Subject: Small aircraft for our mapping crews

Hello,

Our crews map farms, quarries and road works. We need a hand-launched, fixed-wing electric survey drone that one person can carry, put together without tools, throw, and land on its belly on grass or stubble. We expect to take 2,000 a year.

The usual load is our 300 g mapping camera, looking straight down. Its body is 78 x 58 x 40 mm. The lens, up to 48 mm across, reaches 32 mm below the body and has an M34 x 0.5 filter thread. Some jobs need up to 600 g in the same seat. The aircraft must fly properly with either load, and changing between them should take minutes in the field. The pilot also needs a live forward picture.

We already own chargers and flight packs, so please use those packs: four cells, 14.8 V, 5,000 mAh, 500 g, 106 x 50 x 48 mm, with an XT60 plug. One pack should give at least 30 minutes at about 15 m/s with the 300 g camera.

For our vans, no piece may be longer than 1.2 m when packed. Span should stay under 2 m, because crews launch from narrow tracks. With the 600 g load it should weigh no more than 3.2 kg, or the lighter members of the crew can't throw it.

We'd like to buy the airframe with its motor and servos for about €400, without battery, autopilot, radios and cameras. It will be made by a moulding shop that also cuts sheet material. The shop has no steam supply for its moulds, and its assembly staff work with simple gluing jigs.

Please send us a proposal with the weak points named.

Regards,
Survey operations

# The design

**What has to be thrown, and how fast**

The hard requirements pull against each other: 600 g of payload, a throw by hand and a span under 2 m. I start with the wing. With a span of 1,810 mm and a chord tapering from 254 mm on the centre line to 230 mm near the tip, the area is 0.42 m². My mass budget is 2.2 kg with the 300 g camera. For loads I use the heavy case, which comes to 2.82 kg once the shells are worked out below. At a lift coefficient of 1.2 it stalls at √(2 × 27.7 N / (1.225 × 0.42 × 1.2)) = 9.5 m/s. That is a brisk throw into some wind.

For strength I take 4 g at 2.82 kg, and a dive at 25 m/s, where the dynamic pressure is 383 Pa.

**Two payloads, one balance point**

A flying wing would be shorter and cheaper. But the camera stands about 180 mm ahead of the balance point, so another 300 g moves that point by 0.3 × 180 / 2.82 = 19 mm, or 8% of the chord. A tailless wing has no room for that. With a tail I can accept 28 to 35%.

The propeller goes behind the pod, because a nose propeller would meet the ground at every landing and stand in the forward picture. The motor's weight at the back is balanced by the pack in the nose and the camera behind it, at y 218 from the nose. The battery tray screws to any of three nuts, 15 mm apart. Its 30 mm of travel moves the balance by some 2.6% of the chord. With the tray forward the aircraft balances at 34.7% with 300 g; with the tray aft, at 29% with 600 g. An empty seat moves the balance back by another 24 mm, a tenth of the chord, so a 300 g dummy must then take the camera's place.

The tail sits on a boom at z 31, below the propeller. The blade tips pass 10 mm above the boom. A stabiliser at boom height would land in the stubble, so I put it on top of the fin, at z 260. The price is a fin that must carry it.

**A light skin from heavy foam**

Laminated shells would be light and stiff, but they take hours of skilled work each, which the €400 aim and this shop's staff rule out. Moulded foam suits 2,000 a year. Without steam, this shop's foam comes out at 150 kg/m³. Solid wings would hold about 7.7 litres and weigh 1.2 kg, so everything large becomes a ribbed shell: 3.3 mm skins and 3.5 mm ribs in the wing, 4.5 mm walls in the pod. A mould can't close over a hollow, so the wing bays open downwards and are closed by die-cut 1.5 mm foam sheet, or at the curved tips by a moulded cover. The wing sheet is flat, and turned over it fits the other side, which saves a die. The pod and fin are moulded as halves, parted on the centre plane and located by pegs.

Plywood, 3 mm and laser-cut, goes where screws or tubes press on foam: root ribs, firewall, boom formers, deck and nut plate. The thrust, up to 17 N on a full pack, presses the firewall against a foam shoulder of about 1,200 mm², or 0.014 N/mm². Three frames with cross struts stiffen the pod where the hand grips it.

**Where the bending goes**

At 4 g each wing lifts 55 N, centred 431 mm out, which bends the main joiner with at most 24 N·m. A 12 x 10 mm carbon tube has a section modulus of 88 mm³, so it sees 270 N/mm². Full elevator at 25 m/s can pull (25 / 9.5)² = 6.9 g, or 470 N/mm². The maker's strength figure must cover that before release, or the joiner needs a thicker wall. It is 800 mm long and slides in a sleeve in each wing. Outboard of it a 6 x 2 mm carbon strip takes over, tied to the sleeve by two plywood yokes. There 7.3 N·m remain at 4 g, or 610 N/mm² if the strip worked alone, and 1,050 at 6.9 g. The foam's share is still to be worked out; if it is too small, the strip must be thicker. An 8 mm rear joiner holds the wing's angle.

In the dive, full elevator loads the 0.07 m² stabiliser with about 0.07 × 383 × 0.8 = 21 N. That bends the 20 x 18 mm boom with 12 N·m at the pod's end, or 45 N/mm². Two formers 115 mm apart take this with about 106 N at the front one and 127 N at the rear.

**Coming apart without tools**

One-piece, the aircraft would be 1,296 mm long and wouldn't fit the van. So the tail slides off the boom. A slit collar of glass-filled nylon is drawn shut by a thumb screw, which lies in a groove across the boom so that a loose tail can't slide away. Two parallel pins, one across the pod and one in the collar's notches, set the tail square to the wing. Each wing slides onto its joiners and is held by one thumb screw, reached through the hatch. The plugs for wings and tail mate as the parts slide home.

The hatch is held by a plywood tongue in front and a sprung bolt behind. The spring gives 3.3 N at rest. The mouth is 82 mm wide for the 78 mm camera. The pack lies mostly ahead of the mouth, so it is strapped into a moulded nylon tray on the bench. The tray goes in nose down over the camera, hooks its toe under the deck and takes one thumb screw.

**Drive and controls**

A 920 rpm/V outrunner turns a 9 x 6 inch propeller directly. The propeller needs about 0.3 N·m at 11,500 rpm, with peaks of 0.4. The motor gives 0.0104 N·m per ampere, so that is 29 to 38 A, within the controller's 60 A. The motor's 40 A is too close for an estimated torque: the current is to be measured, and the throttle capped if it runs over. Static thrust is about 13.6 N, half the heavy aircraft's weight. The firewall, aluminium cross and moulded mount carry it, and the motor's two ball bearings take the shaft.

The elevator is the hardest surface to move: 383 Pa × 0.50 m × 0.0485² m² × 0.24 = 0.11 N·m at 25 m/s. A 13 g servo stalls at 0.18 N·m, and its 15 mm arm on a 24 mm horn makes that just over 0.28. Continuously it gives about 0.095, so full elevator in a dive must stay short. The ailerons need slightly less and the rudder less still, so all four get the same servo, rod and horn. Hinges are polyester tape, with cloth counter tapes in the gap against peeling. One servo type and taped hinges also serve the price.

**Wires, air and stubble**

A power board measures the pack's current and makes separate fused supplies for servos, autopilot and video. Four stalled servos draw 3.2 A from a 5 A supply. The receiver is in the left wing and the video transmitter in the right, 1.4 m apart. Tail leads run inside the boom. The telemetry lead has to pass under the propeller, so it is taped to the deck and tied to the boom's side ahead of the blades and behind them.

Air enters a 28 x 12 mm inlet under the chin and leaves below the motor. A small dam and a drain stop what it scoops up short of the lens. The camera looks through an open port, and its screw-in filter stands 16 mm above the ground. A 0.3 mm polyester guard covers the lowest part of the belly.

**Assembly and service**

Deck, firewall and boom are glued into the right pod half, and the left half closes over them. The electronics on the deck and the nose camera go in through the hatch and come out the same way. The motor is screwed on, then the tail and wings are built and slid on. Every servo and wing radio has its own plug and can be changed.

**Check against the brief**

- Span under 2 m: met, 1,810 mm.
- Longest packed piece 1.2 m: met, 1,073 mm for pod and boom.
- Mass 3.2 kg with 600 g: met by estimate. The shells bring the aircraft to about 2.52 kg with the 300 g camera, 0.3 kg over my own budget, and 2.82 kg with the heavy load.
- 300 and 600 g payloads: 34.7% and 29% on paper, if the tray is set correctly. The first is less than 1 mm inside the limit, with the tray already fully forward, so it isn't shown until each aircraft is balanced; one that falls outside needs nose weight. Changing loads takes two straps, a thumb screw and the plugs of pack and camera; the time is to be tested.
- 30 minutes at 15 m/s: to be tested. With a lift-to-drag ratio of 9 and half the power lost in the drive, I need 82 W plus 12 W for electronics. From 59 Wh, 80% of the pack, that gives 38 minutes.
- Camera, pack and forward picture: met for size. The tray is 54.5 x 107 mm inside, and a camera looks out of the nose. Whether the 42 mm port clears the mapping lens's view is open; its angle of view is needed, and if the port cuts into it, the port must be widened.
- Field assembly without tools: met; thumb screws, straps and a latch.
- Hand launch: to be tested, above all with 600 g in still air, where the throw alone must reach 9.5 m/s. This stays open; if crews fall short, the wing must grow within the 2 m span.
- Belly landing: to be tested; if stubble harms belly or filter, the guard must thicken or the port get a shutter.
- €400: not costed; quotes must be had before release. Moulded foam, stock carbon tubes, the shared wing sheet and the common servo serve it.
- Simple gluing jigs: pegs locate pod and fin; the wing's jigs have yet to be designed.

Weak points: the shells are thinner than a foam moulder would choose; a trial moulding must prove that they fill, or they must thicken. The propeller turns behind the thrower's hand, so the arming button and throttle cut matter. I also set the autopilot to keep the motor stopped until its accelerometer has felt the throw and a delay has let the blades pass the hand, which costs some height at launch, most of all with 600 g. This hold is to be tested before the aircraft is released to the crews. The lens port is open to dirt, the telemetry lead runs close to the blades, and the pack has no cut-off of its own. At 3.3 V a cell the autopilot stops the motor and glides. Both settings, the motor hold at launch and this low-voltage stop, are loaded into the autopilot before the first flight.

design.py (build123d, millimetres) builds the pieces and their assembly, and ends with product, the parts list, where each made piece names the folder of its shop programs. Its other words: bodies: what moves as one, the first standing still; joins: how the copies of a body hold; joints: a tree, each at 0 in the pose drawn; stops: copies that meet at the end of a range; loops: pins that close a linkage; springs: their two ends; cables: drawn only; order: each copy with the way it comes from, and how far; show: about six seconds of the product at work; slings: cloth or cord fast to two bodies; yearly: how many are made in a year; spec: the ratings, loads, sizes and flows of such a product; drives: what moves each axis; tools: tool points with their payload; balances: it walks, flies, swims or balances. Part 1 of 4:

FILE: design.py
"""Hand-launched fixed-wing survey drone: foam pod and plug-in wings, carbon boom, T-tail, pusher propeller.

x runs out along the left wing, y aft from the nose, z up from the belly.
"""
import functools
import math
from dataclasses import dataclass

from build123d import *


# Stock and fits
PLY = 3
PAD = 2
BOND = 0.1  # glue line round what is set into foam
SLIDE = 0.2  # play of a tube in a sleeve or a moulded bore
CUT_PLAY = 0.3  # and in a laser-cut hole
GRIP = 0.04  # plugs, pins and nuts that hold by contact springs, ridges or prongs are drawn this tight instead
SQUEEZE = 0.3  # of a rubber grommet's wall
DRAFT = 1.5
SKIN, RIB, SHEET, LAND, POD_WALL = 3.3, 3.5, 1.5, 4, 4.5
M3_CLEAR, M3_SINK, M4_CLEAR = 3.4, 6.7, 4.5
TAPPING_D, TAPPING_PILOT, TAPPING_CLEAR = 2.2, 1.75, 2.4

# Pod. Rows are y, half width, bottom, top
POD_ROWS = [(0, 10, 65, 85), (4, 19, 57, 94), (12, 28, 48, 103), (33, 39, 32, 120), (60, 47, 20, 135),
            (100, 56, 8, 153), (150, 63, -1, 170), (200, 66, -3, 182), (250, 67, -3, 191), (300, 66, -3, 197),
            (372, 63, -3, 200), (470, 57, -1, 200), (537, 51, 4, 199), (568, 46, 7, 198), (605, 34, 12, 197)]
POD_FULL, POD_WAIST = 3, 0.43  # superellipse power, and the height of the widest line
POD_TOP, POD_BACK, POD_END = 200, 568, 603
STEP_TOP, STEP_END = 72, 54  # deck behind the motor wall
POD_PEGS = [(23, 53), (23, 97), (140, 7), (415, 193), (440, 7), (520, 192)]
PEG_D, PEG_H, PEG_BOSS = 5, 2.5, 12
INLET_FROM, INLET_TO, INLET_SIZE = (0, 50, 7), (0, 112, 33), (28, 12)  # cooling air
OUTLET_Z, OUTLET_SIZE = 85, (36, 18)
GUARD_T, GUARD_W, GUARD_L, GUARD_Y = 0.3, 52, 214, 267
FRAME_YS, FRAME_HALF, FRAME_TOP, STRUT_ZS = (387, 421, 455), 44, 159, (94, 106)  # frames with a cross strut where the hand grips
DAM_Y, DAM_TOP, DRAIN_D = 189, 24, 6  # stops what the inlet scoops up short of the lens
DRAIN_Y = DAM_Y - DRAIN_D / 2 - 1

# Hatch and latch
HATCH_LINE = [(121, 167), (138, 153), (255, 169.5), (372, 181)]  # its seat, seen from the side
HATCH_BACK, HATCH_GAP = HATCH_LINE[-1][0], 0.6
MOUTH_HALF, MOUTH_FRONT, MOUTH_BACK, SPIGOT = 41, 150, 368, 4
TONGUE_W, TONGUE_L, TONGUE_TIP, TONGUE_TOP = 24, 57, 118, 146
TONGUE_LAND = (TONGUE_TIP, 125)  # holds the tongue down, under the hatch's front edge so that the hatch can tip open
NOTCH_AT, NOTCH_D, NOTCH_Z = (49.5, 326), 16, 181.5  # finger notches
LATCH_W, LATCH_L, LATCH_H, LATCH_WALL, LATCH_TRAVEL, LATCH_PLAY = 24, 31, 7, 1.5, 5, 0.15
SLIDER_W, SLIDER_L, SLIDER_T, SLIDER_LAP = 20, 27, 2, 3
HOOK_H, HOOK_T = 7, 1.6  # the slider's finger hook
POST, POST_Y, KEY_Y = 5, -7.5, -13  # the bolt's post and the slider's key
BOLT_T, BOLT_FRONT, BOLT_W, BOLT_WEB, BOLT_NOSE, BOLT_TOP, BOLT_DROP = 2, -13, 10, -3, 3.5, -6, 15.5
BOLT_TIP, BOLT_RAMP = 0.7, 68
SPRING_D, SPRING_WIRE, SPRING_COILS, SPRING_FREE = 5, 0.5, 9, 21.5  # 3.3 N at rest, 5.7 N as the hatch comes free
SPRING_FITTED = LATCH_L - LATCH_WALL + BOLT_FRONT
CATCH_W, CATCH_H, CATCH_TAB, CATCH_Z, CATCH_PLAY = 32, 15, 18, 195, 0.5

# Wing. Rows are x, leading edge, trailing edge, thickness, camber, rise
WING_Z, EDGE = 160, 3
PANEL_ROWS = [(0, 305, 559, 30, 7.5, 0), (790, 323, 553, 27, 7, 0)]
SWEEP_ROWS = [PANEL_ROWS[-1], (810, 323.5, 553, 27, 7, 0.5), (830, 324, 552.5, 27, 7, 2), (848, 325, 552, 26, 7, 5),
              (862, 329, 551.5, 24, 6.5, 7), (873, 338, 551, 20, 6, 8), (882, 353, 550, 16, 5, 8)]
TIP_ROWS = [SWEEP_ROWS[-1], (891, 373, 522, 12, 3.5, 8), (899, 398, 493, 8, 2, 8), (903, 416, 473, 5, 1, 8), (905, 432, 456, 3, 0, 8)]
FLAT_AT, FLAT_RISE = (318, -7), 1.25  # the flat of the underside
UNDERSIDE = Location((0, *FLAT_AT), (FLAT_RISE, 0, 0)) * Pos(Y=-FLAT_AT[0])
ROOT_X = 64  # where the pod's rib meets the wing's
STUB_END, ROOT_END = 537, 519
PROP_NOTCH = [(ROOT_X + PLY, ROOT_END), (100, 527), (130, 563)]
MAIN_AT, MAIN_D, MAIN_L = (395, 7), 12, 800  # main joiner: y, and height over the chord
REAR_AT, REAR_D, REAR_L = (470, 6), 8, 180
SLEEVE_D, SLEEVE_L = 13, MAIN_L / 2 - ROOT_X - PLY
HOLD_AT, HOLD_D, HOLD_L = (342, 5), 8, 25  # wing thumb screw, and the spacer that brings its knurl out under the hatch
LINK_AT, LINK_SIZE, LINK_L, LINK_NOSE = (420, 7), (22, 9), 12, (18, 5, 7)  # wing plug and socket
LINK_FLANGE, LINK_FLOAT = (27, 13, 1.5), 0.6  # the socket floats behind its rib, so that the joiners alone carry the wing
RIB_WINDOWS = [((367, 6.5), (28, 13)), ((449, 7), (22, 11))]
SHEET_LINE = [(ROOT_X + PLY, 321), (810, 339), (810, 522), (754.5, 522), (754.5, 486), (402.5, 486), (402.5, 534), (128, 534),
              (100, 515), (ROOT_X + PLY, 515)]  # the sheet that closes the underside
TIP_LINE, RIB_XS = [(814, 343), (856, 345), (877, 369), (877, 515), (814, 515)], (156, 245, 335, 397, 490, 590, 674, 760)
GROOVE_Y, GROOVE_W, GROOVE_FLOOR = 413, 6, 4
STRIP_X, STRIP_Y, STRIP_FLOOR, WING_STRIP = 509, 382, 15, (352, 2, 6)
YOKE_XS = (RIB_XS[2] + RIB / 2, RIB_XS[3] - RIB / 2 - PLY)  # two plywood yokes tie the strip to the sleeve
YOKE_YS, YOKE_TOP, YOKE_R = (370, 407), 17, 2
RADIO_AT, RADIO_SIZE, RADIO_FLOOR, RADIO_HOLE_X = (710, 406), (46, 26), 10, 695
RECEIVER_AT, RECEIVER_SIZE, COVER_TAB_AT, COVER_TAB = (705, 406), (36, 26), (728, 399.5), (26, 13)
RECEIVER_H, RADIO_PORT = 6, 4
AERIAL_AT, AERIAL_LEGS, AERIAL_W, AERIAL_T = (770, 442), (86, 79), 17, 0.8
LIGHT_X, LIGHT_Y, LIGHT_SIZE = 736, 323.5, (42, 3, 6)

# Boom and tail
BOOM_D, BOOM_Z, BOOM_FRONT, BOOM_L = 20, 31, 470, 600
BOOM_END = BOOM_FRONT + BOOM_L
SEAT_TOP, FORMER_YS = 52, (480, POD_END - POD_WALL - PLY)  # the boom's seat in the pod
FORMER_SIDE = [(11, -14), (22, 0), (25, 17)]
# Two parallel pins go through both walls of the boom. One lies across the pod and one keys the tail, which sets the tail square to the wing
BOOM_PIN_D, POD_PIN_Y, POD_PIN_L, TAIL_PIN_Y, TAIL_PIN_L = 3, 488.5, 76, 1044.5, 24
TAIL_ROWS = [(978, 14, 17, 45), (982, 18, 13, 49), (992, 22, 9, 54), (1017, 26, 5, 60), (1050, 27.5, 4, 63),
             (1085, 25, 5, 62), (1122, 20, 8, 58), (1187, 14, 14, 50), (1240, 9, 19, 44), (1278, 4, 25, 37)]
FIN_ROOT, FIN_TIP = (33, 1035, 1272), (252.5, 1150, 1283)  # z, leading edge, trailing edge
FIN_TOP, FIN_TOP_END, FIN_HALF = FIN_TIP[0], 1238, 6.5
FIN_PEGS = [(1052, 52), (1202, 72), (1230, 32)]
FIN_BAY = [(1084, 76), (1084, 45), (1122, 45), (1122, 79), (1151, 79), (1151, 112), (1205, 112), (1205, 218), (1173, 218)]
CONE_BAY, COLLAR_BED, TAIL_BULKHEAD = (990, 1222), (1046, 1064), (1074, 1080)
FIN_STRIP_FROM, FIN_STRIP_LEAN, FIN_STRIP = (1058, 44), 32, (240, 3, 6)  # from the collar's channel into the saddle's socket
FOOT_TOP, FOOT_WALL, FOOT_CHEEK = 60, 2.4, 5  # that channel
FIN_CHANNEL, CHANNEL_W = [(1204, 256), (1204, 212), (1112, 95), (1112, BOOM_Z)], 6
COLLAR_Y, COLLAR_L, COLLAR_BORE, COLLAR_WALL, COLLAR_BOSS, COLLAR_REACH = 1052, 24, BOOM_D + 0.1, 2, 8, 27
COLLAR_SLIT, COLLAR_RELIEF, COLLAR_EAR, CLAMP_DROP, CLAMP_HOLE = 2, 13, 12, 10.5, 3.2  # the clamp screw passes under the boom, through a groove in it
TAIL_LINK_D, TAIL_LINK_L, TAIL_LINK_NOSE, GROMMET_LIP = 13, 12, (9, 5), 1.5  # round plug and socket at the boom's end
SADDLE_Y, SADDLE_SIZE, SADDLE_T, SADDLE_PITCH = 1182, (44, 30), 2.5, 32
SOCKET_Y, SOCKET_SIZE, SOCKET_WALL, SOCKET_DEPTH = 1179, (FIN_STRIP[2] + BOND, 15.5), 1.9, 22
SWELL_Z, SWELL_SIZE, SWELL_HALF = 245, (44, 60), 8.5  # the fin thickens round that socket
STAB_Z, STAB_TRAIL = 260, 1296
STAB_ROWS = [(0, 1140, 5), (219, 1177, 5), (229, 1181, 5), (238, 1189, 5), (245, 1201, 4.4), (249, 1214, 3.4), (251, 1230, 2)]  # x, leading edge, half thickness at the hinge
FAIRING_ROWS = [(1136, 9, -4.5, 7), (1140, 15, -8, 12), (1166, 16.5, -12, 18), (1191, 17.5, -13, 19.5),
                (1220, 15.5, -11, 17), (1240, 11.5, -8, 12), (1244, 9, -6, 9)]
STAB_FLAT = FIN_TOP + PLY - STAB_Z  # the flat of its underside
STAB_STRIP_Y, STAB_STRIP = 1234, (420, 1, 5)
STAB_SHEET_SPANS, STAB_SHEET_NOSE, STAB_SHEET_END, STAB_RIB_XS = {1: (28, 222), -1: (82, 222)}, 14, 1238.5, (-152, 92, 156)
STAB_GROOVE_X, STAB_GROOVE_FLOOR = -26, -1.5
FAIRING_BAY, FAIRING_BAY_TOP = (13, 22), 13

# Hinges and linkages
AILERON_Y, AILERON_SPAN = 498, (406, 751)
ELEVATOR_Y = 1247
RUDDER_Y, RUDDER_SPAN = 1218, (52, 238)
SLIT, HINGE_GAP, COVE_ANGLE = 2, 1, 30
TAPE_W, TAPE_T = 20, 0.05
COUNTER_L, COUNTER_LEG, COUNTER_T = 30, 7.5, 0.1  # cloth tapes folded into the gap keep the film from peeling
CREASE_AHEAD, CREASE_D, CREASE_DEPTH = 10, 1.4, 0.5  # the line along the trailing edge of ailerons and elevator
PLATE_W, PLATE_L, PLATE_T, PLATE_FRONT, PLATE_PITCH = 20, 17, 2, 3, (12, 9)
PLATE_BOSS, HORN_GRIP, HORN_SQUEEZE, HORN_SCREW_L = 4.6, 7, 0.5, 9.5  # the horn dents the foam until its bosses meet the plate
HORN_PIN, HORN_T, HORN_HOLE, PIN_D = (6, -24), 2, 2.25, 2
CLEVIS_W, CLEVIS_H, CLEVIS_FORK, CLEVIS_L, CLEVIS_BARREL, CLEVIS_TAP = 6, 5, 6, 16, 4, 7
ROD_D, ROD_PITCH, ROD_CENTRES, ROD_L, ROD_IN, ROD_THREAD = 1.6, 0.35, 52, 52, 5, 8
STOPPER_D, STOPPER_H, STOPPER_PIN, STOPPER_PIN_L, STOPPER_HOLE, STOPPER_HOLE_Z = 6, 8, 2, 3, 1.65, 3.5
STOPPER_TAP, STOPPER_DRILL, STOPPER_CHAMFER = 5, 6, 0.3
CLIP_GROOVE, CLIP_T, CLIP_Z = 1.5, 0.4, -1.65  # DIN 6799 size 1.5

# Servo, 13 g micro size
SERVO_L, SERVO_W, SERVO_EARS, SERVO_EAR_T, SERVO_HOLES = 22.8, 12.2, 32.3, 2.5, 27.8
SERVO_UP, SERVO_DOWN, SERVO_AXIS, SERVO_BOSS, SERVO_BOSS_H = 6.8, 15.9, 6.1, 11.6, 4
SPLINE_D, SPLINE_H, SPLINE_TEETH = 4.8, 3, 21
ARM_R, ARM_T, ARM_TOP = 15, 1.5, 15
SERVO_MID, SERVO_TOP = SERVO_AXIS - SERVO_L / 2, SERVO_UP + SERVO_BOSS_H
SERVO_LEAD = (SERVO_AXIS, 0, 4 - SERVO_DOWN)
SERVO_SOCKET, SERVO_PLUG_IN = (4.2, 10.5, 17), 9  # on the extension lead, in an open pocket beside each servo
COUPLING_POCKET = (37, 11)

# Drive
MOTOR_Z = 166
FIREWALL_Y, FIREWALL_SIDE = 561, [(38, -46), (36, -16), (30, 10), (22, 24)]
SHOULDER_T, SHOULDER_SIDE = 6, [(32, -40), (30, -16), (25, 10), (22, 21)]  # the foam ahead of it that takes the thrust
PHASE_Z, PHASE_SLOT = 134, (16, 9)
MOUNT_SIDE, MOUNT_H, MOUNT_WALL, MOUNT_BOSS, SHAFT_CLEAR = [(21, -21), (32, -9), (32, 9), (21, 21)], 13, 2, 8, 10
CROSS_T, CROSS_R, CROSS_ARM, CROSS_HUB = 3, 22, 10, 34
MOTOR_Y = FIREWALL_Y + PLY + MOUNT_H + CROSS_T
MOTOR_D, MOTOR_H, MOTOR_BASE, STATOR_D, STATOR_H = 35, 42, 6, 28, 20
MOTOR_HOLES = [(9.5, 0), (-9.5, 0), (0, 12.5), (0, -12.5)]  # M3, the 19 x 25 outrunner pattern
SHAFT_D, STUD_L, BEARING_D, BEARING_W = 5, 24, 11, 5
BEARING_ZS = (1.5, 32)
HUB_D, HUB_H, PROP_PITCH, PROP_ANGLE = 13, 13, 152, 25
BLADE_ROWS = [(3, 10.5, 7.5), (15, 16, 4.6), (28, 21, 3.2), (42, 24, 2.7), (57, 23, 2.3), (72, 20, 1.9),
              (87, 16, 1.6), (101, 11.5, 1.3), (110, 7.5, 1.1), (114.5, 4, 1)]  # 9 x 6 inch: radius, chord, thickness
BLADE_EDGE, BLADE_ROOT, BLADE_RAKE = 0.4, 28, 2.5

ROOT_SCREW_L, TAIL_SCREW_L = 35, 40  # DIN 464 thumb screws
INSERT_D, INSERT_L = 4, 4  # M3 heat-set insert
# Tee nuts: thread, flange, flange thickness, barrel
TEE_M3, TEE_M4 = (3, 10, 0.8, 4), (4, 13, 1.2, 5.3)

# Equipment, on one deck under the hatch. The balance point must lie at 28 to 35% of the mean chord. With the battery tray forward it lies
# at 34.7% for the 0.3 kg camera and 30.5% for 0.45 kg; with the tray aft at 29% for 0.6 kg. Without a camera, a 0.3 kg dummy takes its seat.
DECK_Z, LEDGE_T, LEDGE_LAP = 46, 5, 5
DECK_TOP = DECK_Z + PLY
CAMERA_PLATE_SIDE = [(22, 27), (33, 50), (43, 100), (45, 151), (47, 255)]  # runs forward under the battery tray, into the nose
DECK_WINDOW, DECK_SLOT_END = (25, 88, 144), 76  # half width, front, back; it funnels the tray's toe into its slot
SHELF_SIDE, SHELF_WINDOW = [(57, 257), (53, 384)], (24, 44)
BATTERY, BATTERY_Y, BATTERY_STRAPS = (50, 106, 48), 93.5, (-24, 24)
BALANCE_PLUG, BALANCE_AT = (14.8, 7.5, 4), (-12, 36)  # JST XH, five ways, on the pack
TRAY_SIZE, TRAY_WALL, TRAY_FLOOR, TRAY_LIFT = (54.5, 107), 1.7, 1.5, 2  # inside; its floor stands clear of the deck for the straps
TRAY_END_H, TRAY_SIDE_H, TRAY_GUSSET = 18, 7, 18
TOE_W, TOE_L, TOE_T, TOE_STEM, TOE_PLAY = 18, 4, 2, 3, 0.4  # hooks under the deck
LUG_Y, LUG_W, LUG_T, TRAY_STEPS = 60, 10, 2.5, (0, 15, 30)  # the tray is screwed to one of three nuts
TRAY_SCREW_L, TRAY_NECK, TRAY_KNURL = 8, (7, 55), (16, 6)  # its screw's knurl stands above the pack
BATTERY_Z = DECK_TOP + TRAY_LIFT + TRAY_FLOOR + PAD
CAMERA, CAMERA_Y, CAMERA_STRAPS, LENS_D, LENS_L, PORT_D = (78, 58, 40), 218, (-32, 32), 48, 32, 42
FILTER_THREAD, FILTER_D, FILTER_H, FILTER_IN = 34, 36, 3, 2  # M34 x 0.5 lens filter
STRAP_W, STRAP_T = 12, 1.5
XT60, XT60_AT, XT60_PINS, XT60_HOLE = (15.5, 16, 8), (20.5, -27), 7.2, 4.5  # on the power board
EYE, EYE_Y, EYE_Z, EYE_LENS = 19, 14, 75, 14  # nose camera
SWITCH_AT, SWITCH_X, SWITCH_D, SWITCH_L = (335, 120), 62, 12, 18
PILOT, PILOT_Y, PILOT_PAD = (40, 54, 16), 356, 12
PILOT_Z = DECK_TOP + PAD
SERVO_PLUG, SERVO_PORTS = (2.54, 7.62, 14), [(5.08 * k, 21) for k in range(-3, 4)]  # three pins at 2.54
VIDEO_PORT_PLUG, VIDEO_PORT = (4, 4, 10), (-13, 7)  # JST GH, two ways, for the 9 V lead
SIGNAL_PLUG, SIGNAL_PORTS = (4, 9, 10), [(x, y) for y in (-19, -6, 7) for x in (-13, 0, 13) if (x, y) != VIDEO_PORT]  # JST GH
PORT_DEPTH = 6
BOARD, BOARD_R, BOARD_AT, BOARD_LIFT = (66, 72, 1.6), 3, (7, 290), 6
BOARD_Z = DECK_TOP + BOARD_LIFT
BOARD_HOLES = [(x, y) for x in (-28.5, 28.5) for y in (-10, 31.5)]
BOARD_PADS = {"drive-": (-25, -27), "drive+": (-12, -27)}
BOARD_PORTS = [(x, 31) for x in (-16, 0, 16)]  # video, logic, servos
XH_PITCH, BOARD_SOCKET, BOARD_PLUG = 2.5, (4.9, 5.8, 7), (3.1, 4, 8)  # JST XH; each way after the first adds a pitch to the length
VIDEO_WAYS, LOGIC_WAYS, SERVO_WAYS = 2, 6, 4  # all unlike, so that no lead fits another's socket
ESC, ESC_AT = (30, 58, 12), (-43, 297)
BULLET_D, BULLET_IN, BULLET_SLEEVE, BULLET_L, BULLET_XS, ESC_WIRE_Z = 3.5, 7, 5, 12, (-8, 0, 8), 5  # the motor's plugs
GPS_Y, GPS_FLOOR, HOLDER, HOLDER_H, HOLDER_WALL, HOLDER_WINDOW = 456, 194, 32, 8, 2, 18
MODEM, MODEM_Y, MODEM_TIES = (20, 37, 7), 714, (701, 727)
TIE_W, TIE_T = 2.5, 1
MODEM_LEAD_D, LEAD_TIES = 2, (616, 648)  # the radio's lead is tied to the boom's side ahead of the propeller and behind it
MODEM_LEAD_X = (BOOM_D + MODEM_LEAD_D) / 2
LEAD_TAPE_W = 16

SIDES = (1, -1)  # left, right
BASE = (Align.CENTER, Align.CENTER, Align.MIN)
HANG = (Align.CENTER, Align.CENTER, Align.MAX)
FRONT = Plane.XZ  # sketches seen from the nose; their normal points forward


@dataclass(frozen=True)
class Control:
    """A control surface and its four-bar linkage. In the hinge's frame x runs along the hinge, y aft, z to the taped side."""
    name: str
    at: tuple  # on the hinge line, at the horn
    turn: tuple
    slope: float  # of the skin at the hinge
    sink: float  # of the servo's axis under the hinge
    hand: int  # the way that the servo's output points
    lead: int  # the way that its lead leaves: 1 aft, -1 forward
    throw: int
    tape: tuple  # the tape's ends along the hinge
    counters: tuple  # the middles of the counter tapes along it
    socket: tuple  # the mouth of its lead's socket, from where the lead leaves the servo: along the hinge, aft, and the way it faces

    @property
    def hinge(self):
        return Location(self.at, self.turn)

    @property
    def axis(self):
        return Plane(self.hinge).x_dir

    @property
    def seat(self):
        return self.hinge * Rot(X=-self.slope)

    @property
    def pins(self):
        """The rod's two pivots in the hinge's frame: on the horn, and on the servo's arm."""
        horn, z = Vector(0, *HORN_PIN).rotate(Axis.X, -self.slope), -self.sink - ARM_R
        return horn, Vector(0, horn.Y - math.sqrt(ROD_CENTRES ** 2 - (horn.Z - z) ** 2), z)

    @property
    def clevis(self):
        horn, arm = self.pins
        return self.hinge * Pos(horn) * Rot(X=math.degrees(math.asin((horn - arm).Z / ROD_CENTRES)))

    @property
    def stopper(self):
        return self.clevis * Pos(0, -ROD_CENTRES) * Rot(Y=90 * self.hand) * Pos(Z=-STOPPER_HOLE_Z)

    @property
    def arm(self):
        origin = (-self.hand * (STOPPER_HOLE_Z + 0.1 + ARM_TOP), self.pins[1].Y, -self.sink)
        return self.hinge * Plane(origin, (0, 0, -1), (self.hand, 0, 0)).location

    @property
    def servo(self):
        return self.arm * Rot(Z=90 * self.hand * self.lead)

    @property
    def outlet(self):
        return (self.servo * Pos(SERVO_LEAD)).position

    @property
    def coupling(self):
        x, y, angle = self.socket
        return Location(self.outlet, self.turn) * Pos(x, y) * Rot(Z=angle) * Plane.YZ.location


LEFT = Control("left aileron", (500, AILERON_Y, WING_Z + 12.2), (0, 0, 0), 8.5, 10.7, 1, -1, 20, (-91, 248), (-72, 28, 228), (-14, -15, 0))
RIGHT = Control("right aileron", (-500, AILERON_Y, WING_Z + 12.2), (0, 0, 0), 8.5, 10.7, -1, -1, 20, (-248, 91), (72, -28, -228), (14, -15, 180))
ELEVATOR = Control("elevator", (-42, ELEVATOR_Y, STAB_Z + 4.5), (0, 0, 0), 3, 8.5, 1, 1, 20, (-196, 280), (-165, -28, 249), (11.5, 18, 180))
RUDDER = Control("rudder", (6, RUDDER_Y, 100), (0, 90, 0), 3.5, 10, -1, -1, 25, (-135, 45), (-116, -28, 28), (0, -19, 90))
CONTROLS = [LEFT, RIGHT, ELEVATOR, RUDDER]

# Where the groups of pieces lie
WING, STAB = Pos(Z=WING_Z), Pos(Z=STAB_Z)
SIDEWAYS = Plane.YZ.location  # x aft, y up, z to the left
AFT = Plane((0, 0, 0), (-1, 0, 0), (0, 1, 0)).location  # y up, z aft
LATCH = Pos(0, HATCH_BACK, POD_TOP)
SPRING = LATCH * Pos(0, LATCH_WALL - LATCH_L, -(LATCH_H + LATCH_WALL) / 2) * AFT
FIREWALL = Pos(0, FIREWALL_Y, MOTOR_Z) * AFT
MOTOR = Pos(0, MOTOR_Y, MOTOR_Z) * AFT
CROSS_HOLES = [tuple(Vector(CROSS_R, 0).rotate(Axis.Z, 45 + 90 * k))[:2] for k in range(4)]
HORN_HOLES = [(a * PLATE_PITCH[0] / 2, PLATE_FRONT + (PLATE_L + b * PLATE_PITCH[1]) / 2) for a in (-1, 1) for b in (-1, 1)]
SADDLE_HOLES = [(-SADDLE_PITCH / 2, 0), (SADDLE_PITCH / 2, 0)]
FIN_SPAR = SIDEWAYS * Pos(FIN_STRIP_FROM) * Rot(Z=90 - FIN_STRIP_LEAN) * Pos(FIN_STRIP[0] / 2, 0, -FIN_STRIP[2] / 2)
AUTOPILOT, POWER_BOARD = Pos(0, PILOT_Y, PILOT_Z), Pos(*BOARD_AT, BOARD_Z)
CONTROLLER = Pos(*ESC_AT, DECK_TOP + PAD)
TRAY, PACK, CAMERA_SEAT = Pos(0, BATTERY_Y, DECK_TOP), Pos(0, BATTERY_Y, BATTERY_Z), Pos(0, CAMERA_Y, DECK_TOP + PAD)
STEP_SLOPE = math.degrees(math.atan2(STEP_TOP - STEP_END, POD_END - POD_BACK))
LEAD_TAPE = Pos(MODEM_LEAD_X, (POD_BACK + POD_END) / 2, (STEP_TOP + STEP_END) / 2) * Rot(X=-STEP_SLOPE)
TRAY_NUTS = [(0, BATTERY_Y + LUG_Y + step) for step in TRAY_STEPS]


def on_boom(y):
    return Pos(0, y, BOOM_Z) * AFT


def root(side, at, out=0):
    """A place in the left (1) or right (-1) wing root, with z pointing to the tip."""
    return Plane((side * (ROOT_X + out), at[0], WING_Z + at[1]), (0, side, 0), (side, 0, 0)).location


# ---------------------------------------------------------------- Lofts and common features

def spread(s):
    """Half thickness of a NACA four-digit section of unit thickness, at the fraction s of its chord."""
    return 5 * (0.2969 * math.sqrt(s) - 0.126 * s - 0.3516 * s ** 2 + 0.2843 * s ** 3 - 0.1036 * s ** 4)


def foil_height(row, s, side, edge=EDGE):
    thick, camber, rise = row[3:]
    mean = camber * (1 - ((s - 0.4) / (0.4 if s < 0.4 else 0.6)) ** 2)
    return rise + mean + side * (thick * spread(s) + edge / 2 * s)


def foil(row, edge=EDGE, shear=0):
    """The aerofoil of one row, with a blunt trailing edge; shear gives a blade its pitch."""
    x, lead, trail = row[:3]
    points = []
    for k in range(-8, 9):
        s = (k / 8) ** 2
        y = lead + s * (trail - lead)
        points.append(Vector(x, y, foil_height(row, s, 1 if k > 0 else -1, edge) + shear * y))
    return Wire([Edge.make_spline(points, parameters=list(range(len(points)))), Edge.make_line(points[-1], points[0])])


def panel_row(x):
    inner, outer = PANEL_ROWS
    return tuple(a + (b - a) * x / outer[0] for a, b in zip(inner, outer))


def tail_row(x, lead, trail, hinge, half):
    """A symmetric section that has the given half thickness at its hinge line."""
    s = (hinge - lead) / (trail - lead)
    return x, lead, trail, (half - EDGE / 2 * s) / spread(s), 0, 0


def faired(rows, count):
    """Rows at even steps, on curves that pass through the given ones without overshoot."""
    steps = [math.hypot(b[0] - a[0], 3 * (b[1] - a[1])) for a, b in zip(rows, rows[1:])]
    rates = [[(v - u) / h for u, v in zip(a, b)] for a, b, h in zip(rows, rows[1:], steps)]
    inner = [[2 * p * q / (p + q) if p * q > 0 else 0 for p, q in zip(a, b)] for a, b in zip(rates, rates[1:])]
    slopes = [rates[0], *inner, rates[-1]]
    for i in range(count):
        s, k = i * sum(steps) / (count - 1), 0
        while k < len(steps) - 1 and s > steps[k]:
            s, k = s - steps[k], k + 1
        t, h = s / steps[k], steps[k]
        yield [(1 + 2 * t) * (1 - t) ** 2 * a + t * (1 - t) ** 2 * h * p + t * t * (3 - 2 * t) * b + t * t * (t - 1) * h * q
               for a, b, p, q in zip(rows[k], rows[k + 1], slopes[k], slopes[k + 1])]


def hull(rows, full, waist=0.5, count=24):
    """A body lofted along y through superellipses."""
    sections = []
    for y, half, low, high in faired(rows, count):
        mid, points = low + waist * (high - low), []
        for k in range(24):
            c, s = -math.cos((k + 0.5) * math.pi / 12), math.sin((k + 0.5) * math.pi / 12)
            r = (abs(c) ** full + abs(s) ** full) ** (-1 / full)
            points.append(Vector(half * r * c, y, mid + r * s * (high - mid if s > 0 else mid - low)))
        sections.append(Wire([Edge.make_spline(points, periodic=True, parameters=list(range(25)))]))
    return Solid.make_loft(sections)


def block(xs, ys, zs):
    """A box between two values on each axis."""
    return Solid.make_box(*(abs(b - a) for a, b in (xs, ys, zs)), Plane((min(xs), min(ys), min(zs))))


def bar(d, start, end):
    """A cylinder from point to point."""
    way = Vector(end) - Vector(start)
    return Solid.make_cylinder(d / 2, way.length, Plane(start, z_dir=way))


def prism(outline, xs):
    """A side view, given as (y, z) corners, drawn out between two values of x."""
    return Solid.extrude(Face(Wire.make_polygon([(xs[0], y, z) for y, z in outline])), (xs[1] - xs[0], 0, 0))


def pocket(at, size, floor, mouth, radius=1):
    """A drafted pocket that has the given size on its floor, and opens up or down to its mouth."""
    depth = abs(mouth - floor)
    grow = depth * math.tan(math.radians(DRAFT))
    with BuildPart() as room:
        with BuildSketch():
            RectangleRounded(size[0] + 2 * grow, size[1] + 2 * grow, radius + grow)
        extrude(amount=depth, taper=DRAFT)
    return Location((*at, mouth), (180 * (mouth > floor), 0, 0)) * room.part


def track(corners, width):
    """The outline of a groove along straight runs."""
    with BuildSketch() as outline:
        for a, b in zip(corners, corners[1:]):
            way = Vector(b) - Vector(a)
            with Locations(Vector(a) + way / 2):
                Rectangle(way.length, width, rotation=math.degrees(math.atan2(way.Y, way.X)))
        with Locations(*corners[1:-1]):
            Circle(width * 0.7)  # room for the lead's bend
    return outline.sketch


def both_sides(side, radius):
    """A symmetric outline with round corners, from the corners of one side."""
    with BuildSketch() as outline:
        Polygon(*side, *[(-x, y) for x, y in side[::-1]], align=None)
        fillet(outline.vertices(), radius)
    return outline.sketch


def plan(corners, grow=0):
    """A polygon, grown or shrunk all round."""
    with BuildSketch() as outline:
        Polygon(*corners, align=None)
        if grow:
            offset(amount=grow, kind=Kind.INTERSECTION)
    return outline.sketch


def column(outline, low, high):
    """An outline drawn up between two heights."""
    with BuildPart() as room:
        extrude(Pos(Z=low) * outline, high - low, dir=(0, 0, 1))
    return room.part


def wider(size, by):
    return tuple(v + by for v in size[:2])


def opposite(piece):
    """The same piece for the other side."""
    with BuildPart() as other:
        mirror(piece, about=Plane.YZ)
    return other.part


def cove(xs):
    """In a hinge's frame: what the fixed surface loses to the moving one and its swing."""
    return prism([(-HINGE_GAP / 2, 30), (-HINGE_GAP / 2, -1), (-HINGE_GAP / 2 - 30 * math.tan(math.radians(COVE_ANGLE)), -31),
                  (90, -31), (90, 30)], xs)


def tape_seat(control, xs):
    return Rot(X=-control.slope) * block(xs, (-TAPE_W / 2 - BOND, TAPE_W / 2 + BOND), (0, 10))


def horn_cuts(control):
    """In a hinge's frame: parallel seats for the backing plate and the horn, and snug holes for the horn's bosses."""
    xs, back = (-PLATE_W / 2 - 0.3, PLATE_W / 2 + 0.3), PLATE_FRONT + PLATE_L + 0.3
    seats = [prism([(0, 0), (back, 0), (back + 1, 5), (0, 5)], xs),
             prism([(-5, -HORN_GRIP), (-5, -25), (back + 3, -25), (back, -HORN_GRIP)], xs)]
    centres = [Vector(x, y, -HORN_GRIP / 2).rotate(Axis.X, -control.slope) for x, y in HORN_HOLES]
    holes = [bar(PLATE_BOSS + BOND, c - Vector(0, 0, 15), c + Vector(0, 0, 15)) for c in centres]
    return [Rot(X=-control.slope) * seat for seat in seats] + holes


def servo_pocket(control):
    """In a hinge's frame: the servo's bed, with slots for its ears and room for the arm to swing."""
    place, floor = control.hinge.inverse() * control.servo, SERVO_W / 2 - control.sink
    rooms = [(SERVO_MID, (SERVO_UP - SERVO_DOWN) / 2, SERVO_UP + SERVO_DOWN + 0.4, SERVO_L + 0.4),
             (SERVO_MID, SERVO_EAR_T / 2, SERVO_EAR_T + 0.6, SERVO_EARS + 0.6),
             (0, SERVO_UP + 6, 26.2, 2 * ARM_R)]
    return [pocket(tuple((place * Pos(along, 0, up)).position)[:2], size, floor, floor - 20, 0.4) for along, up, *size in rooms]


def coupling_pocket(control):
    """In a hinge's frame: the open bed of the servo's plug and socket, the lead's way through one end, and its way from the servo."""
    mouth, (x, y, angle) = (control.hinge.inverse() * control.coupling).position, control.socket
    floor, place = SERVO_SOCKET[1] / 2, Pos(mouth) * Rot(Z=angle)
    return [place * pocket((0, 0), COUPLING_POCKET, floor, floor - 18),
            place * pocket((-COUPLING_POCKET[0] / 2, 0), (16, CHANNEL_W - 1), 2, -12),
            Pos(mouth) * pocket((-x, -y / 2), (CHANNEL_W - 1, abs(y) + 4), 2, -12)]


def crease(rows, xs):
    """The cutter of a surface's crease, laid on two of its sections and run out to two values of x."""
    a, b = [Vector(row[0], row[2] - CREASE_AHEAD, foil_height(row, 1 - CREASE_AHEAD / (row[2] - row[1]), 1) + CREASE_D / 2 - CREASE_DEPTH) for row in rows]
    return bar(CREASE_D, *[a + (b - a) * (x - a.X) / (b.X - a.X) for x in xs])


def cut_each(place, tools):
    for tool in tools:
        add(place * tool, mode=Mode.SUBTRACT)


def pegs(places, play=0):
    """Cones that stand out of a left half's joint face, or with play their sockets in the right half."""
    return [Solid.make_cone(PEG_D / 2 + play, PEG_D / 2 - 0.5 + play, PEG_H + play, Plane((0, y, z), z_dir=(-1, 0, 0))) for y, z in places]


# ---------------------------------------------------------------- Pod

def above_hatch_line(drop=0, gap=0):
    """All that lies over the hatch's seat, lowered by drop. A gap shortens both ends; a negative one lengthens the front."""
    front, knee, middle, back = [(y, z - drop) for y, z in HATCH_LINE]
    with BuildPart() as room:
        with BuildSketch(Plane.YZ):
            with BuildLine():
                ThreePointArc(knee, middle, back)
                Polyline(back, (back[0], 230), (front[0] + 2 * gap, 230), (front[0] + 2 * gap, front[1]), knee)
            make_face()
        extrude(amount=80, both=True)
        if gap > 0:
            add(block((-90, 90), (HATCH_BACK - gap, 400), (100, 240)), mode=Mode.SUBTRACT)
    return room.part


def catch_outline(play=0):
    """A plate whose shoulders lie under the roof, with a tab up to the top on which the bolt's ramp rides."""
    side = [(CATCH_W / 2, -CATCH_H), (CATCH_W / 2, 0), (CATCH_TAB / 2, 0), (CATCH_TAB / 2, POD_TOP - CATCH_PLAY - CATCH_Z)]
    return plan(side + [(-x, y) for x, y in side[::-1]], play)


def rib_outline(end):
    """The wing's root section, cut off square at end; x runs aft and y up from the chord."""
    with BuildSketch() as outline:
        add(Plane.YZ.to_local_coords(Face(foil((0, *panel_row(ROOT_X)[1:])))))
        with Locations((end, 0)):
            Rectangle(100, 100, align=(Align.MIN, Align.CENTER), mode=Mode.SUBTRACT)
        with Locations(FLAT_AT):
            Rectangle(600, 20, FLAT_RISE, (Align.CENTER, Align.MAX), Mode.SUBTRACT)
    return outline.sketch


@functools.cache
def pod_skin():
    return hull(POD_ROWS, POD_FULL, POD_WAIST, 36)


@functools.cache
def pod_form():
    """The outside of the left half, with its wing stub."""
    with BuildPart() as form:
        add(pod_skin())
        with BuildSketch(Plane.YZ) as side:
            Polygon((-5, GUARD_T), (POD_END, GUARD_T), (POD_END, STEP_END), (POD_BACK, STEP_TOP), (POD_BACK, 220), (-5, 220), align=None)
            fillet(side.vertices().filter_by_position(Axis.Y, STEP_END, STEP_TOP), 5)
        extrude(amount=80, mode=Mode.INTERSECT)
        extrude(WING * Plane.YZ.offset(20).location * rib_outline(STUB_END), ROOT_X - PLY - 20, dir=(1, 0, 0))
        add(above_hatch_line(), mode=Mode.SUBTRACT)
        add(block((-HOLDER / 2, HOLDER / 2 + BOND), (GPS_Y - HOLDER / 2 - BOND, GPS_Y + HOLDER / 2 + BOND), (GPS_FLOOR, 220)), mode=Mode.SUBTRACT)
        add(root(1, LINK_AT, -PLY) * pocket((0, 0), wider(LINK_FLANGE, 2 * LINK_FLOAT), -LINK_FLANGE[2] - 2 * BOND, 1), mode=Mode.SUBTRACT)
        add(bar(NOTCH_D, (NOTCH_AT[0] - 4, NOTCH_AT[1], NOTCH_Z), (ROOT_X, NOTCH_AT[1], NOTCH_Z)), mode=Mode.SUBTRACT)
    return form.part


def pod_frames():
    """Ribs up the sides under the wing, each with a strut across, and the shoulder round the firewall"""
    with BuildPart() as frames:
        with BuildSketch(*[Plane(Pos(Y=y) * AFT) for y in FRAME_YS]):
            Rectangle(140, FRAME_TOP, align=(Align.CENTER, Align.MIN))
            for z, edge in zip(STRUT_ZS, (Align.MAX, Align.MIN)):
                with Locations((0, z)):
                    RectangleRounded(2 * FRAME_HALF, 120, 12, align=(Align.CENTER, edge), mode=Mode.SUBTRACT)
        extrude(amount=LEDGE_T)
        with BuildSketch(Plane(FIREWALL * Pos(Z=-SHOULDER_T))):
            with Locations((0, FIREWALL_SIDE[0][1] - LAND)):
                Rectangle(140, 100, align=(Align.CENTER, Align.MIN))
            add(both_sides(SHOULDER_SIDE, 4), mode=Mode.SUBTRACT)
        extrude(amount=SHOULDER_T + 2 * PLY)
    return frames.part


@functools.cache
def pod_bay():
    """The room inside the wall, less the ledges, bulkheads and bosses that are moulded on it"""
    across, back, end = (-70, 70), FIREWALL_Y + PLY, POD_END - POD_WALL
    with BuildPart() as ledge:
        add(block(across, (0, SHELF_SIDE[-1][1]), (DECK_Z - LEDGE_T, DECK_Z)))
        edge = [(x - LEDGE_LAP, y) for x, y in [*CAMERA_PLATE_SIDE, *SHELF_SIDE]]
        add(column(plan(edge + [(-x, y) for x, y in edge[::-1]]), 0, DECK_TOP), mode=Mode.SUBTRACT)
    with BuildPart() as bay:
        add(hull([(y, half - POD_WALL, max(low, GUARD_T) + POD_WALL, high - POD_WALL) for y, half, low, high in POD_ROWS[3:]], POD_FULL, POD_WAIST))
        add(prism([(0, 0), (end, 0), (end, STEP_END - 3), (back, STEP_TOP - 3), (back, 220), (0, 220)], across), mode=Mode.INTERSECT)
        add(above_hatch_line(POD_WALL, -POD_WALL / 2), mode=Mode.SUBTRACT)
        cut_each(Pos(), [
            ledge.part,
            pod_frames(),
            prism([(TONGUE_LAND[0], 170), *[(y, TONGUE_TOP + BOND) for y in TONGUE_LAND], (HATCH_LINE[1][0], HATCH_LINE[1][1] - 2)], across),
            block((MOUTH_HALF, 70), (NOTCH_AT[1] - NOTCH_D / 2 - 2, NOTCH_AT[1] + NOTCH_D / 2 + 2), (NOTCH_Z - NOTCH_D / 2 - LAND, 220)),
            block(across, (DAM_Y, DAM_Y + LAND), (0, DAM_TOP)),
            bar(BOOM_PIN_D + 2 * RIB, (-70, POD_PIN_Y, BOOM_Z), (70, POD_PIN_Y, BOOM_Z)),
            block(across, (HATCH_BACK - 1, HATCH_BACK + 10), (CATCH_Z - CATCH_H - LAND, 220)),
            block(across, (GPS_Y - HOLDER / 2 - LAND, GPS_Y + HOLDER / 2 + LAND), (GPS_FLOOR - LAND, 220)),
            block(across, (FORMER_YS[0] + PLY, FORMER_YS[0] + PLY + LEDGE_T), (0, SEAT_TOP)),
            *[bar(PEG_BOSS, (-70, y, z), (70, y, z)) for y, z in POD_PEGS[2:]]])
    return bay.part


@functools.cache
def pod_hollows():
    """Equipment bay, seats, slots, ducts and wire ways"""
    with BuildPart() as room:
        add(pod_bay())
        with BuildSketch(Plane.XY.offset(110)):  # mouth under the hatch
            with Locations((0, (MOUTH_FRONT + MOUTH_BACK) / 2)):
                RectangleRounded(2 * MOUTH_HALF, MOUTH_BACK - MOUTH_FRONT, 10)
        extrude(amount=100)
        add(column(both_sides([(x + BOND, y - BOND) for x, y in CAMERA_PLATE_SIDE[:2]], 1), DECK_Z, DECK_TOP + BOND))
        extrude(Pos(0, HATCH_BACK, CATCH_Z) * AFT * catch_outline(BOND), PLY, both=True)
        with Locations(LATCH):
            Box(CATCH_TAB + 2 * BOND, 2 * PLY, 4)
            with Locations((0, 0, (BOLT_TOP - BOLT_DROP) / 2)):
                Box(BOLT_W + 2, 2 * BOLT_NOSE + 4, BOLT_DROP + BOLT_TOP + 2)
        add(bar(BOOM_D + BOND, (0, BOOM_FRONT - 5, BOOM_Z), (0, POD_END + 5, BOOM_Z)))
        add(bar(BOOM_PIN_D + BOND, (-5, POD_PIN_Y, BOOM_Z), (POD_PIN_L / 2 + 0.5, POD_PIN_Y, BOOM_Z)))
        extrude(FIREWALL * both_sides(FIREWALL_SIDE, 6), PLY)
        extrude(FIREWALL * Pos(Z=PLY) * both_sides([(x + 0.3, y + math.copysign(0.3, y)) for x, y in MOUNT_SIDE], 5), 10)
        with BuildSketch(FRONT.offset(-POD_BACK - 1)):
            with Locations((0, PHASE_Z)):
                SlotOverall(*PHASE_SLOT)
            with Locations((0, OUTLET_Z)):
                RectangleRounded(*OUTLET_SIZE, 5)
        extrude(amount=22)
        duct = Vector(INLET_TO) - Vector(INLET_FROM)
        with BuildSketch(Plane(INLET_FROM, (1, 0, 0), duct)):
            RectangleRounded(*INLET_SIZE, 4)
        extrude(amount=duct.length)
        add(bar(PORT_D, (0, CAMERA_Y, -10), (0, CAMERA_Y, 30)))
        add(bar(DRAIN_D, (0, DRAIN_Y, -10), (0, DRAIN_Y, 15)))
        add(bar(EYE_LENS + 0.4, (0, -5, EYE_Z), (0, EYE_Y, EYE_Z)))
        with Locations((0, EYE_Y + EYE, EYE_Z)):
            Box(EYE + BOND, 2 * EYE, EYE + BOND)
        add(bar(2 * CHANNEL_W, (0, GPS_Y, 170), (0, GPS_Y, POD_TOP)))
        with BuildSketch(Plane(WING * SIDEWAYS)):  # through the wing stub
            for at, d in ((MAIN_AT, MAIN_D + 0.5), (REAR_AT, REAR_D + 0.5), (HOLD_AT, HOLD_D + BOND)):
                with Locations(at):
                    Circle(d / 2)
            with Locations(LINK_AT):
                RectangleRounded(*wider(LINK_SIZE, 2 * LINK_FLOAT), 1)
        extrude(amount=ROOT_X)
    return room.part


@functools.cache
def pod_half():
    with BuildPart() as half:
        add(pod_form())
        add(pod_hollows(), mode=Mode.SUBTRACT)
    return half.part


def switch_hole():
    return bar(SWITCH_D + BOND, (30, *SWITCH_AT), (80, *SWITCH_AT))


def make_pod_left():
    with BuildPart() as half:
        add(pod_half())
        add(switch_hole(), mode=Mode.SUBTRACT)
        add(pegs(POD_PEGS))
    return half.part


def make_pod_right():
    with BuildPart() as half:
        mirror(pod_half(), about=Plane.YZ)
        add(pegs(POD_PEGS, BOND), mode=Mode.SUBTRACT)
    return half.part


def make_hatch():
    with BuildPart() as spigot:  # locates it in the mouth
        add(pocket((0, (MOUTH_FRONT + MOUTH_BACK) / 2), (2 * MOUTH_HALF - 2.4, MOUTH_BACK - MOUTH_FRONT - 2.4), 140, 190, 9))
        add(above_hatch_line(SPIGOT), mode=Mode.INTERSECT)
        add(pocket((0, MOUTH_FRONT + 15), (TONGUE_W + 6, 24), TONGUE_TOP, 165, 3))
        add(above_hatch_line(-1), mode=Mode.SUBTRACT)
    with BuildPart() as hollow:
        front, back = TONGUE_TIP + TONGUE_L + 7, HATCH_BACK - LATCH_L - 6
        add(pocket((0, (front + back) / 2), (2 * (MOUTH_HALF - 6), back - front), POD_TOP, 140, 6))
        add(Pos(Z=-POD_WALL) * pod_skin(), mode=Mode.INTERSECT)
    with BuildPart() as hatch:
        add(pod_skin())
        add(above_hatch_line(gap=HATCH_GAP), mode=Mode.INTERSECT)
        add(spigot.part)
        add(hollow.part, mode=Mode.SUBTRACT)
        cut_each(LATCH, [pocket((0, 2 - LATCH_L / 2), (LATCH_W + BOND, LATCH_L + 4 + BOND), -LATCH_H, 2),
                         pocket((0, 0), (BOLT_W + 2, 22), -BOLT_DROP - 0.5, 2)])
        with Locations(*[(side * NOTCH_AT[0], NOTCH_AT[1], NOTCH_Z) for side in SIDES]):
            Cylinder(NOTCH_D / 2, 30, mode=Mode.SUBTRACT)
    return hatch.part


# ---------------------------------------------------------------- Wing, built for the left side on its chord plane

AILERON_HINGE = WING.inverse() * LEFT.hinge


@functools.cache
def wing_skin():
    with BuildPart() as skin:
        for rows in (PANEL_ROWS, SWEEP_ROWS, TIP_ROWS):
            add(Solid.make_loft([foil(row) for row in rows]))
        split(bisect_by=Plane(UNDERSIDE))
    return skin.part


def servo_window(grow=0):
    """The outline round the pockets of the aileron servo and its plug."""
    boxes = [(AILERON_HINGE * Compound(rooms)).bounding_box() for rooms in (servo_pocket(LEFT), coupling_pocket(LEFT)[:1])]
    with BuildSketch() as window:
        for box in boxes:
            with Locations((round(box.center().X), round(box.center().Y))):
                Rectangle(round(box.size.X) + 2 + 2 * grow, round(box.size.Y) + 2 + 2 * grow)
        fillet(window.vertices(), 2)
    return window.sketch

def wing_bays():
    """The room under the upper skin between the ribs, less the beds of sleeve, strip and radio"""
    with BuildSketch() as bays:
        add([plan(SHEET_LINE, -LAND), plan(TIP_LINE, -LAND)])
        with Locations(*[(x, STRIP_Y) for x in RIB_XS]):
            Rectangle(RIB, 400, mode=Mode.SUBTRACT)
        with Locations((RIB_XS[2], STRIP_Y)):
            Rectangle(TIP_LINE[0][0] - RIB_XS[2], RIB, align=(Align.MIN, Align.CENTER), mode=Mode.SUBTRACT)
        with Locations((0, REAR_AT[0])):
            Rectangle(REAR_L + 2 * LAND, REAR_D + 2 * LAND, mode=Mode.SUBTRACT)
        add(servo_window(LAND - 1), mode=Mode.SUBTRACT)
    with BuildPart() as room:
        add(column(bays.sketch, -8, 30))
        add(Pos(Z=-SKIN) * wing_skin(), mode=Mode.INTERSECT)
        for at, size, floor in (((MAIN_L / 4, MAIN_AT[0]), (MAIN_L / 2, SLEEVE_D), MAIN_AT[1]),
                                ((STRIP_X, STRIP_Y), WING_STRIP, STRIP_FLOOR - RIB), (RADIO_AT, wider(RADIO_SIZE, 1), RADIO_FLOOR - RIB),
                                (COVER_TAB_AT, wider(COVER_TAB, 1), RADIO_FLOOR + RECEIVER_H - RIB)):
            with Locations((*at, floor)):
                Box(*wider(size, 2 * RIB), 30, align=BASE, mode=Mode.SUBTRACT)
    return room.part


def under_tip(play=0):
    """All that lies below the inner face of the tip's cover."""
    with BuildPart() as room:
        add(column(plan(TIP_LINE, play), -15, TIP_ROWS[0][5] + SKIN))
        add(Pos(Z=SKIN) * wing_skin(), mode=Mode.SUBTRACT)
    return room.part


def yoke_slots():
    return [block((x, x + PLY), (YOKE_YS[0] - BOND, YOKE_YS[1] + BOND), (-10, YOKE_TOP + BOND)) for x in YOKE_XS]


@functools.cache
def wing_panel():
    face, span = ROOT_X + PLY, [x - LEFT.at[0] for x in AILERON_SPAN]
    with BuildPart() as wing:
        add(wing_skin())
        with BuildSketch():  # root face, and the trailing edge cut back for the propeller
            with BuildLine():
                ThreePointArc(*PROP_NOTCH)
                Polyline(PROP_NOTCH[-1], (-1, PROP_NOTCH[-1][1]), (-1, 290), (face, 290), PROP_NOTCH[0])
            make_face()
        extrude(amount=40, both=True, mode=Mode.SUBTRACT)
        cut_each(AILERON_HINGE, [cove(span), tape_seat(LEFT, span), *servo_pocket(LEFT), *coupling_pocket(LEFT)])
        add(pocket((STRIP_X, STRIP_Y), wider(WING_STRIP, 2 * BOND), STRIP_FLOOR, 25, 0.2), mode=Mode.SUBTRACT)
        with Locations((LIGHT_X, LIGHT_Y - 10)):
            Box(LIGHT_SIZE[0] + 1, 20, 30, mode=Mode.SUBTRACT)
        # Underside: bays, rebates for their covers, sleeve channel, plug bay and lead ways
        cut_each(Pos(), [wing_bays(), UNDERSIDE * column(plan(SHEET_LINE, 3 * BOND), -5, SHEET), under_tip(3 * BOND), *yoke_slots()])
        with BuildSketch(Plane.YZ.offset(ROOT_X)):
            SlotCenterPoint((MAIN_AT[0], -10), MAIN_AT, SLEEVE_D + BOND)
        extrude(amount=PLY + SLEEVE_L + BOND, mode=Mode.SUBTRACT)
        add(pocket((face + 16, LINK_AT[0]), (40, LINK_SIZE[0] + 1), LINK_AT[1] + LINK_SIZE[1] / 2, -8, 2), mode=Mode.SUBTRACT)
        add(pocket(((face + RADIO_HOLE_X) / 2, GROOVE_Y), (RADIO_HOLE_X - face - 4, GROOVE_W), GROOVE_FLOOR, -12), mode=Mode.SUBTRACT)
        extrude(Pos(Z=1) * track([(660, GROOVE_Y), (LIGHT_X, 350), (LIGHT_X, 315)], 3), -15, mode=Mode.SUBTRACT)
        with Locations((RADIO_HOLE_X, GROOVE_Y)):
            Cylinder(5.5, 2 * RADIO_FLOOR + 2, mode=Mode.SUBTRACT)
        # Root wall: holes for the tee nut and the rear joiner
        for at, d, end in ((HOLD_AT, TEE_M4[1] + 0.5, face + LAND + 1), (REAR_AT, REAR_D + 0.5, REAR_L / 2 + 0.5)):
            add(bar(d, (ROOT_X, *at), (end, *at)), mode=Mode.SUBTRACT)
    return wing.part


def make_wing_left():
    with BuildPart() as wing:
        add(wing_panel())
        cut_each(Pos(), [pocket(RECEIVER_AT, wider(RECEIVER_SIZE, 1), RADIO_FLOOR, 25, 1.5),
                         pocket(COVER_TAB_AT, wider(COVER_TAB, 1.5), RADIO_FLOOR + RECEIVER_H, 25, 1.5)])
    return wing.part


def make_wing_right():
    with BuildPart() as wing:
        add(wing_panel())
        add(pocket(RADIO_AT, wider(RADIO_SIZE, 1), RADIO_FLOOR, 25, 1.5), mode=Mode.SUBTRACT)
    return opposite(wing.part)


@functools.cache
def make_aileron_left():
    span = AILERON_SPAN[0] + SLIT - LEFT.at[0], AILERON_SPAN[1] - SLIT - LEFT.at[0]
    with BuildPart() as aileron:
        add(wing_skin())
        add(AILERON_HINGE * block(span, (HINGE_GAP / 2, 90), (-30, 30)), mode=Mode.INTERSECT)
        cut_each(AILERON_HINGE, [tape_seat(LEFT, (-300, 300)), *horn_cuts(LEFT)])
        add(crease([panel_row(x) for x in AILERON_SPAN], AILERON_SPAN), mode=Mode.SUBTRACT)
    return aileron.part


def make_aileron_right():
    return opposite(make_aileron_left())


def make_wing_sheet():
    with BuildPart() as sheet:
        with BuildSketch():
            add(plan(SHEET_LINE))
            add(servo_window(), mode=Mode.SUBTRACT)
        extrude(amount=SHEET)
    return sheet.part


@functools.cache
def make_tip_cover_left():
    with BuildPart() as cover:
        add(under_tip())
        add(wing_skin(), mode=Mode.INTERSECT)
    return cover.part


def make_tip_cover_right():
    return opposite(make_tip_cover_left())


def make_receiver_cover():
    with BuildPart() as cover:
        for at, size in ((RECEIVER_AT, RECEIVER_SIZE), (COVER_TAB_AT, COVER_TAB)):
            add(pocket(at, wider(size, 1.1), RADIO_FLOOR + RECEIVER_H, 25, 1.7))
        add(wing_skin(), mode=Mode.INTERSECT)
    return cover.part


# ---------------------------------------------------------------- Tail

ELEVATOR_HINGE = STAB.inverse() * ELEVATOR.hinge
RUDDER_ENDS = [RUDDER.at[2] - z for z in RUDDER_SPAN[::-1]]  # along its hinge, which points down


@functools.cache
def stab_skin():
    sections = [foil(tail_row(x, lead, STAB_TRAIL, ELEVATOR_Y, half)) for x, lead, half in STAB_ROWS]
    with BuildPart() as skin:
        add(Solid.make_loft(sections[:2]))
        add(Solid.make_loft(sections[1:]))
        split(bisect_by=Plane.XY.offset(STAB_FLAT))
        mirror(about=Plane.YZ)
    return skin.part


def stab_sheet_plan(side, grow=0):
    (_, root_y, _), (tip_x, tip_y, _) = STAB_ROWS[:2]
    xs = sorted(side * x for x in STAB_SHEET_SPANS[side])
    return plan([(x, root_y + (tip_y - root_y) * abs(x) / tip_x + STAB_SHEET_NOSE) for x in xs] + [(x, STAB_SHEET_END) for x in xs[::-1]], grow)


def make_stabiliser_sheet_left():
    return column(stab_sheet_plan(1), 0, SHEET)


def make_stabiliser_sheet_right():
    return column(stab_sheet_plan(-1), 0, SHEET)


def stab_bays():
    """The room under the upper skin, ahead of the spar"""
    with BuildSketch() as bays:
        add([stab_sheet_plan(side, -LAND) for side in SIDES])
        with Locations(*[(x, STAB_STRIP_Y) for x in STAB_RIB_XS]):
            Rectangle(RIB, 200, mode=Mode.SUBTRACT)
        with Locations((0, STAB_STRIP_Y)):
            Rectangle(600, STAB_STRIP[1] + 2 * RIB, mode=Mode.SUBTRACT)
    with BuildPart() as room:
        add(column(bays.sketch, STAB_FLAT - 1, 10))
        add(Pos(Z=-SKIN) * stab_skin(), mode=Mode.INTERSECT)
    return room.part


def make_stabiliser():
    seat = FIN_TOP - STAB_Z
    with BuildPart() as stab:
        add(stab_skin())
        cut_each(ELEVATOR_HINGE, [tape_seat(ELEVATOR, (-400, 400))])
        add(hull(FAIRING_ROWS, 2.6, 0.4, 20))
        cut_each(ELEVATOR_HINGE, [cove((-400, 400)), *servo_pocket(ELEVATOR), *coupling_pocket(ELEVATOR)])
        # Underside: the seat on the fin, and beds for the nut plate, the spar and the servo's lead
        split(bisect_by=Plane.XY.offset(seat))
        cut_each(Pos(), [stab_bays(), *[column(stab_sheet_plan(side, 3 * BOND), -10, STAB_FLAT + SHEET) for side in SIDES]])
        add(pocket((0, SADDLE_Y), wider(SADDLE_SIZE, 4 * BOND), STAB_FLAT, -15, 3), mode=Mode.SUBTRACT)
        add(pocket((0, SADDLE_Y), FAIRING_BAY, FAIRING_BAY_TOP, -15, 3), mode=Mode.SUBTRACT)
        for x, _ in SADDLE_HOLES:
            add(bar(TEE_M3[1] + 1, (x, SADDLE_Y, -15), (x, SADDLE_Y, seat + 7)), mode=Mode.SUBTRACT)
        add(pocket((0, STAB_STRIP_Y), wider(STAB_STRIP, 2 * BOND), STAB_FLAT + SHEET + STAB_STRIP[2], -15, 0.2), mode=Mode.SUBTRACT)
        x, y, _ = ELEVATOR.coupling.position
        groove = [(x, y), (STAB_GROOVE_X, y), (0, FIN_CHANNEL[0][0]), (5, FIN_CHANNEL[0][0])]
        extrude(Pos(Z=STAB_GROOVE_FLOOR) * track(groove, CHANNEL_W), -15, mode=Mode.SUBTRACT)
    return stab.part


def make_elevator():
    (_, lead, half), tips = STAB_ROWS[0], [side * STAB_ROWS[-2][0] for side in SIDES]
    with BuildPart() as elevator:
        add(stab_skin())
        add(ELEVATOR_HINGE * block((-400, 400), (HINGE_GAP / 2, 90), (-30, 30)), mode=Mode.INTERSECT)
        cut_each(ELEVATOR_HINGE, [tape_seat(ELEVATOR, (-400, 400)), *horn_cuts(ELEVATOR)])
        add(crease([tail_row(x, lead, STAB_TRAIL, ELEVATOR_Y, half) for x in tips], tips), mode=Mode.SUBTRACT)
    return elevator.part


@functools.cache
def fin_skin():
    rows = [[a + (b - a) * k / 4 for a, b in zip(FIN_ROOT, FIN_TIP)] for k in range(5)]
    return Rot(Y=-90) * Solid.make_loft([foil(tail_row(*row, RUDDER_Y, FIN_HALF)) for row in rows])


@functools.cache
def fin_form():
    """The outside of the fin, with the fairing round the boom."""
    with BuildPart() as swell:
        with BuildSketch(Plane.YZ):
            with Locations((SOCKET_Y, SWELL_Z)):
                RectangleRounded(*SWELL_SIZE, 12)
        extrude(amount=SWELL_HALF, taper=45)
        split(bisect_by=Plane.XY.offset(FIN_TOP), keep=Keep.BOTTOM)
        mirror(about=Plane.YZ)
    with BuildPart() as form:
        add(fin_skin())
        add(swell.part)
        add(prism([(FIN_TOP_END, 260), (FIN_TOP_END, RUDDER_SPAN[0]), (1300, 0), (1300, 260)], (-20, 20)), mode=Mode.SUBTRACT)
        add(hull(TAIL_ROWS, 2.3))
        cut_each(RUDDER.hinge, [tape_seat(RUDDER, RUDDER_ENDS), block(RUDDER_ENDS, (-HINGE_GAP / 2, 90), (-30, 30))])
    return form.part
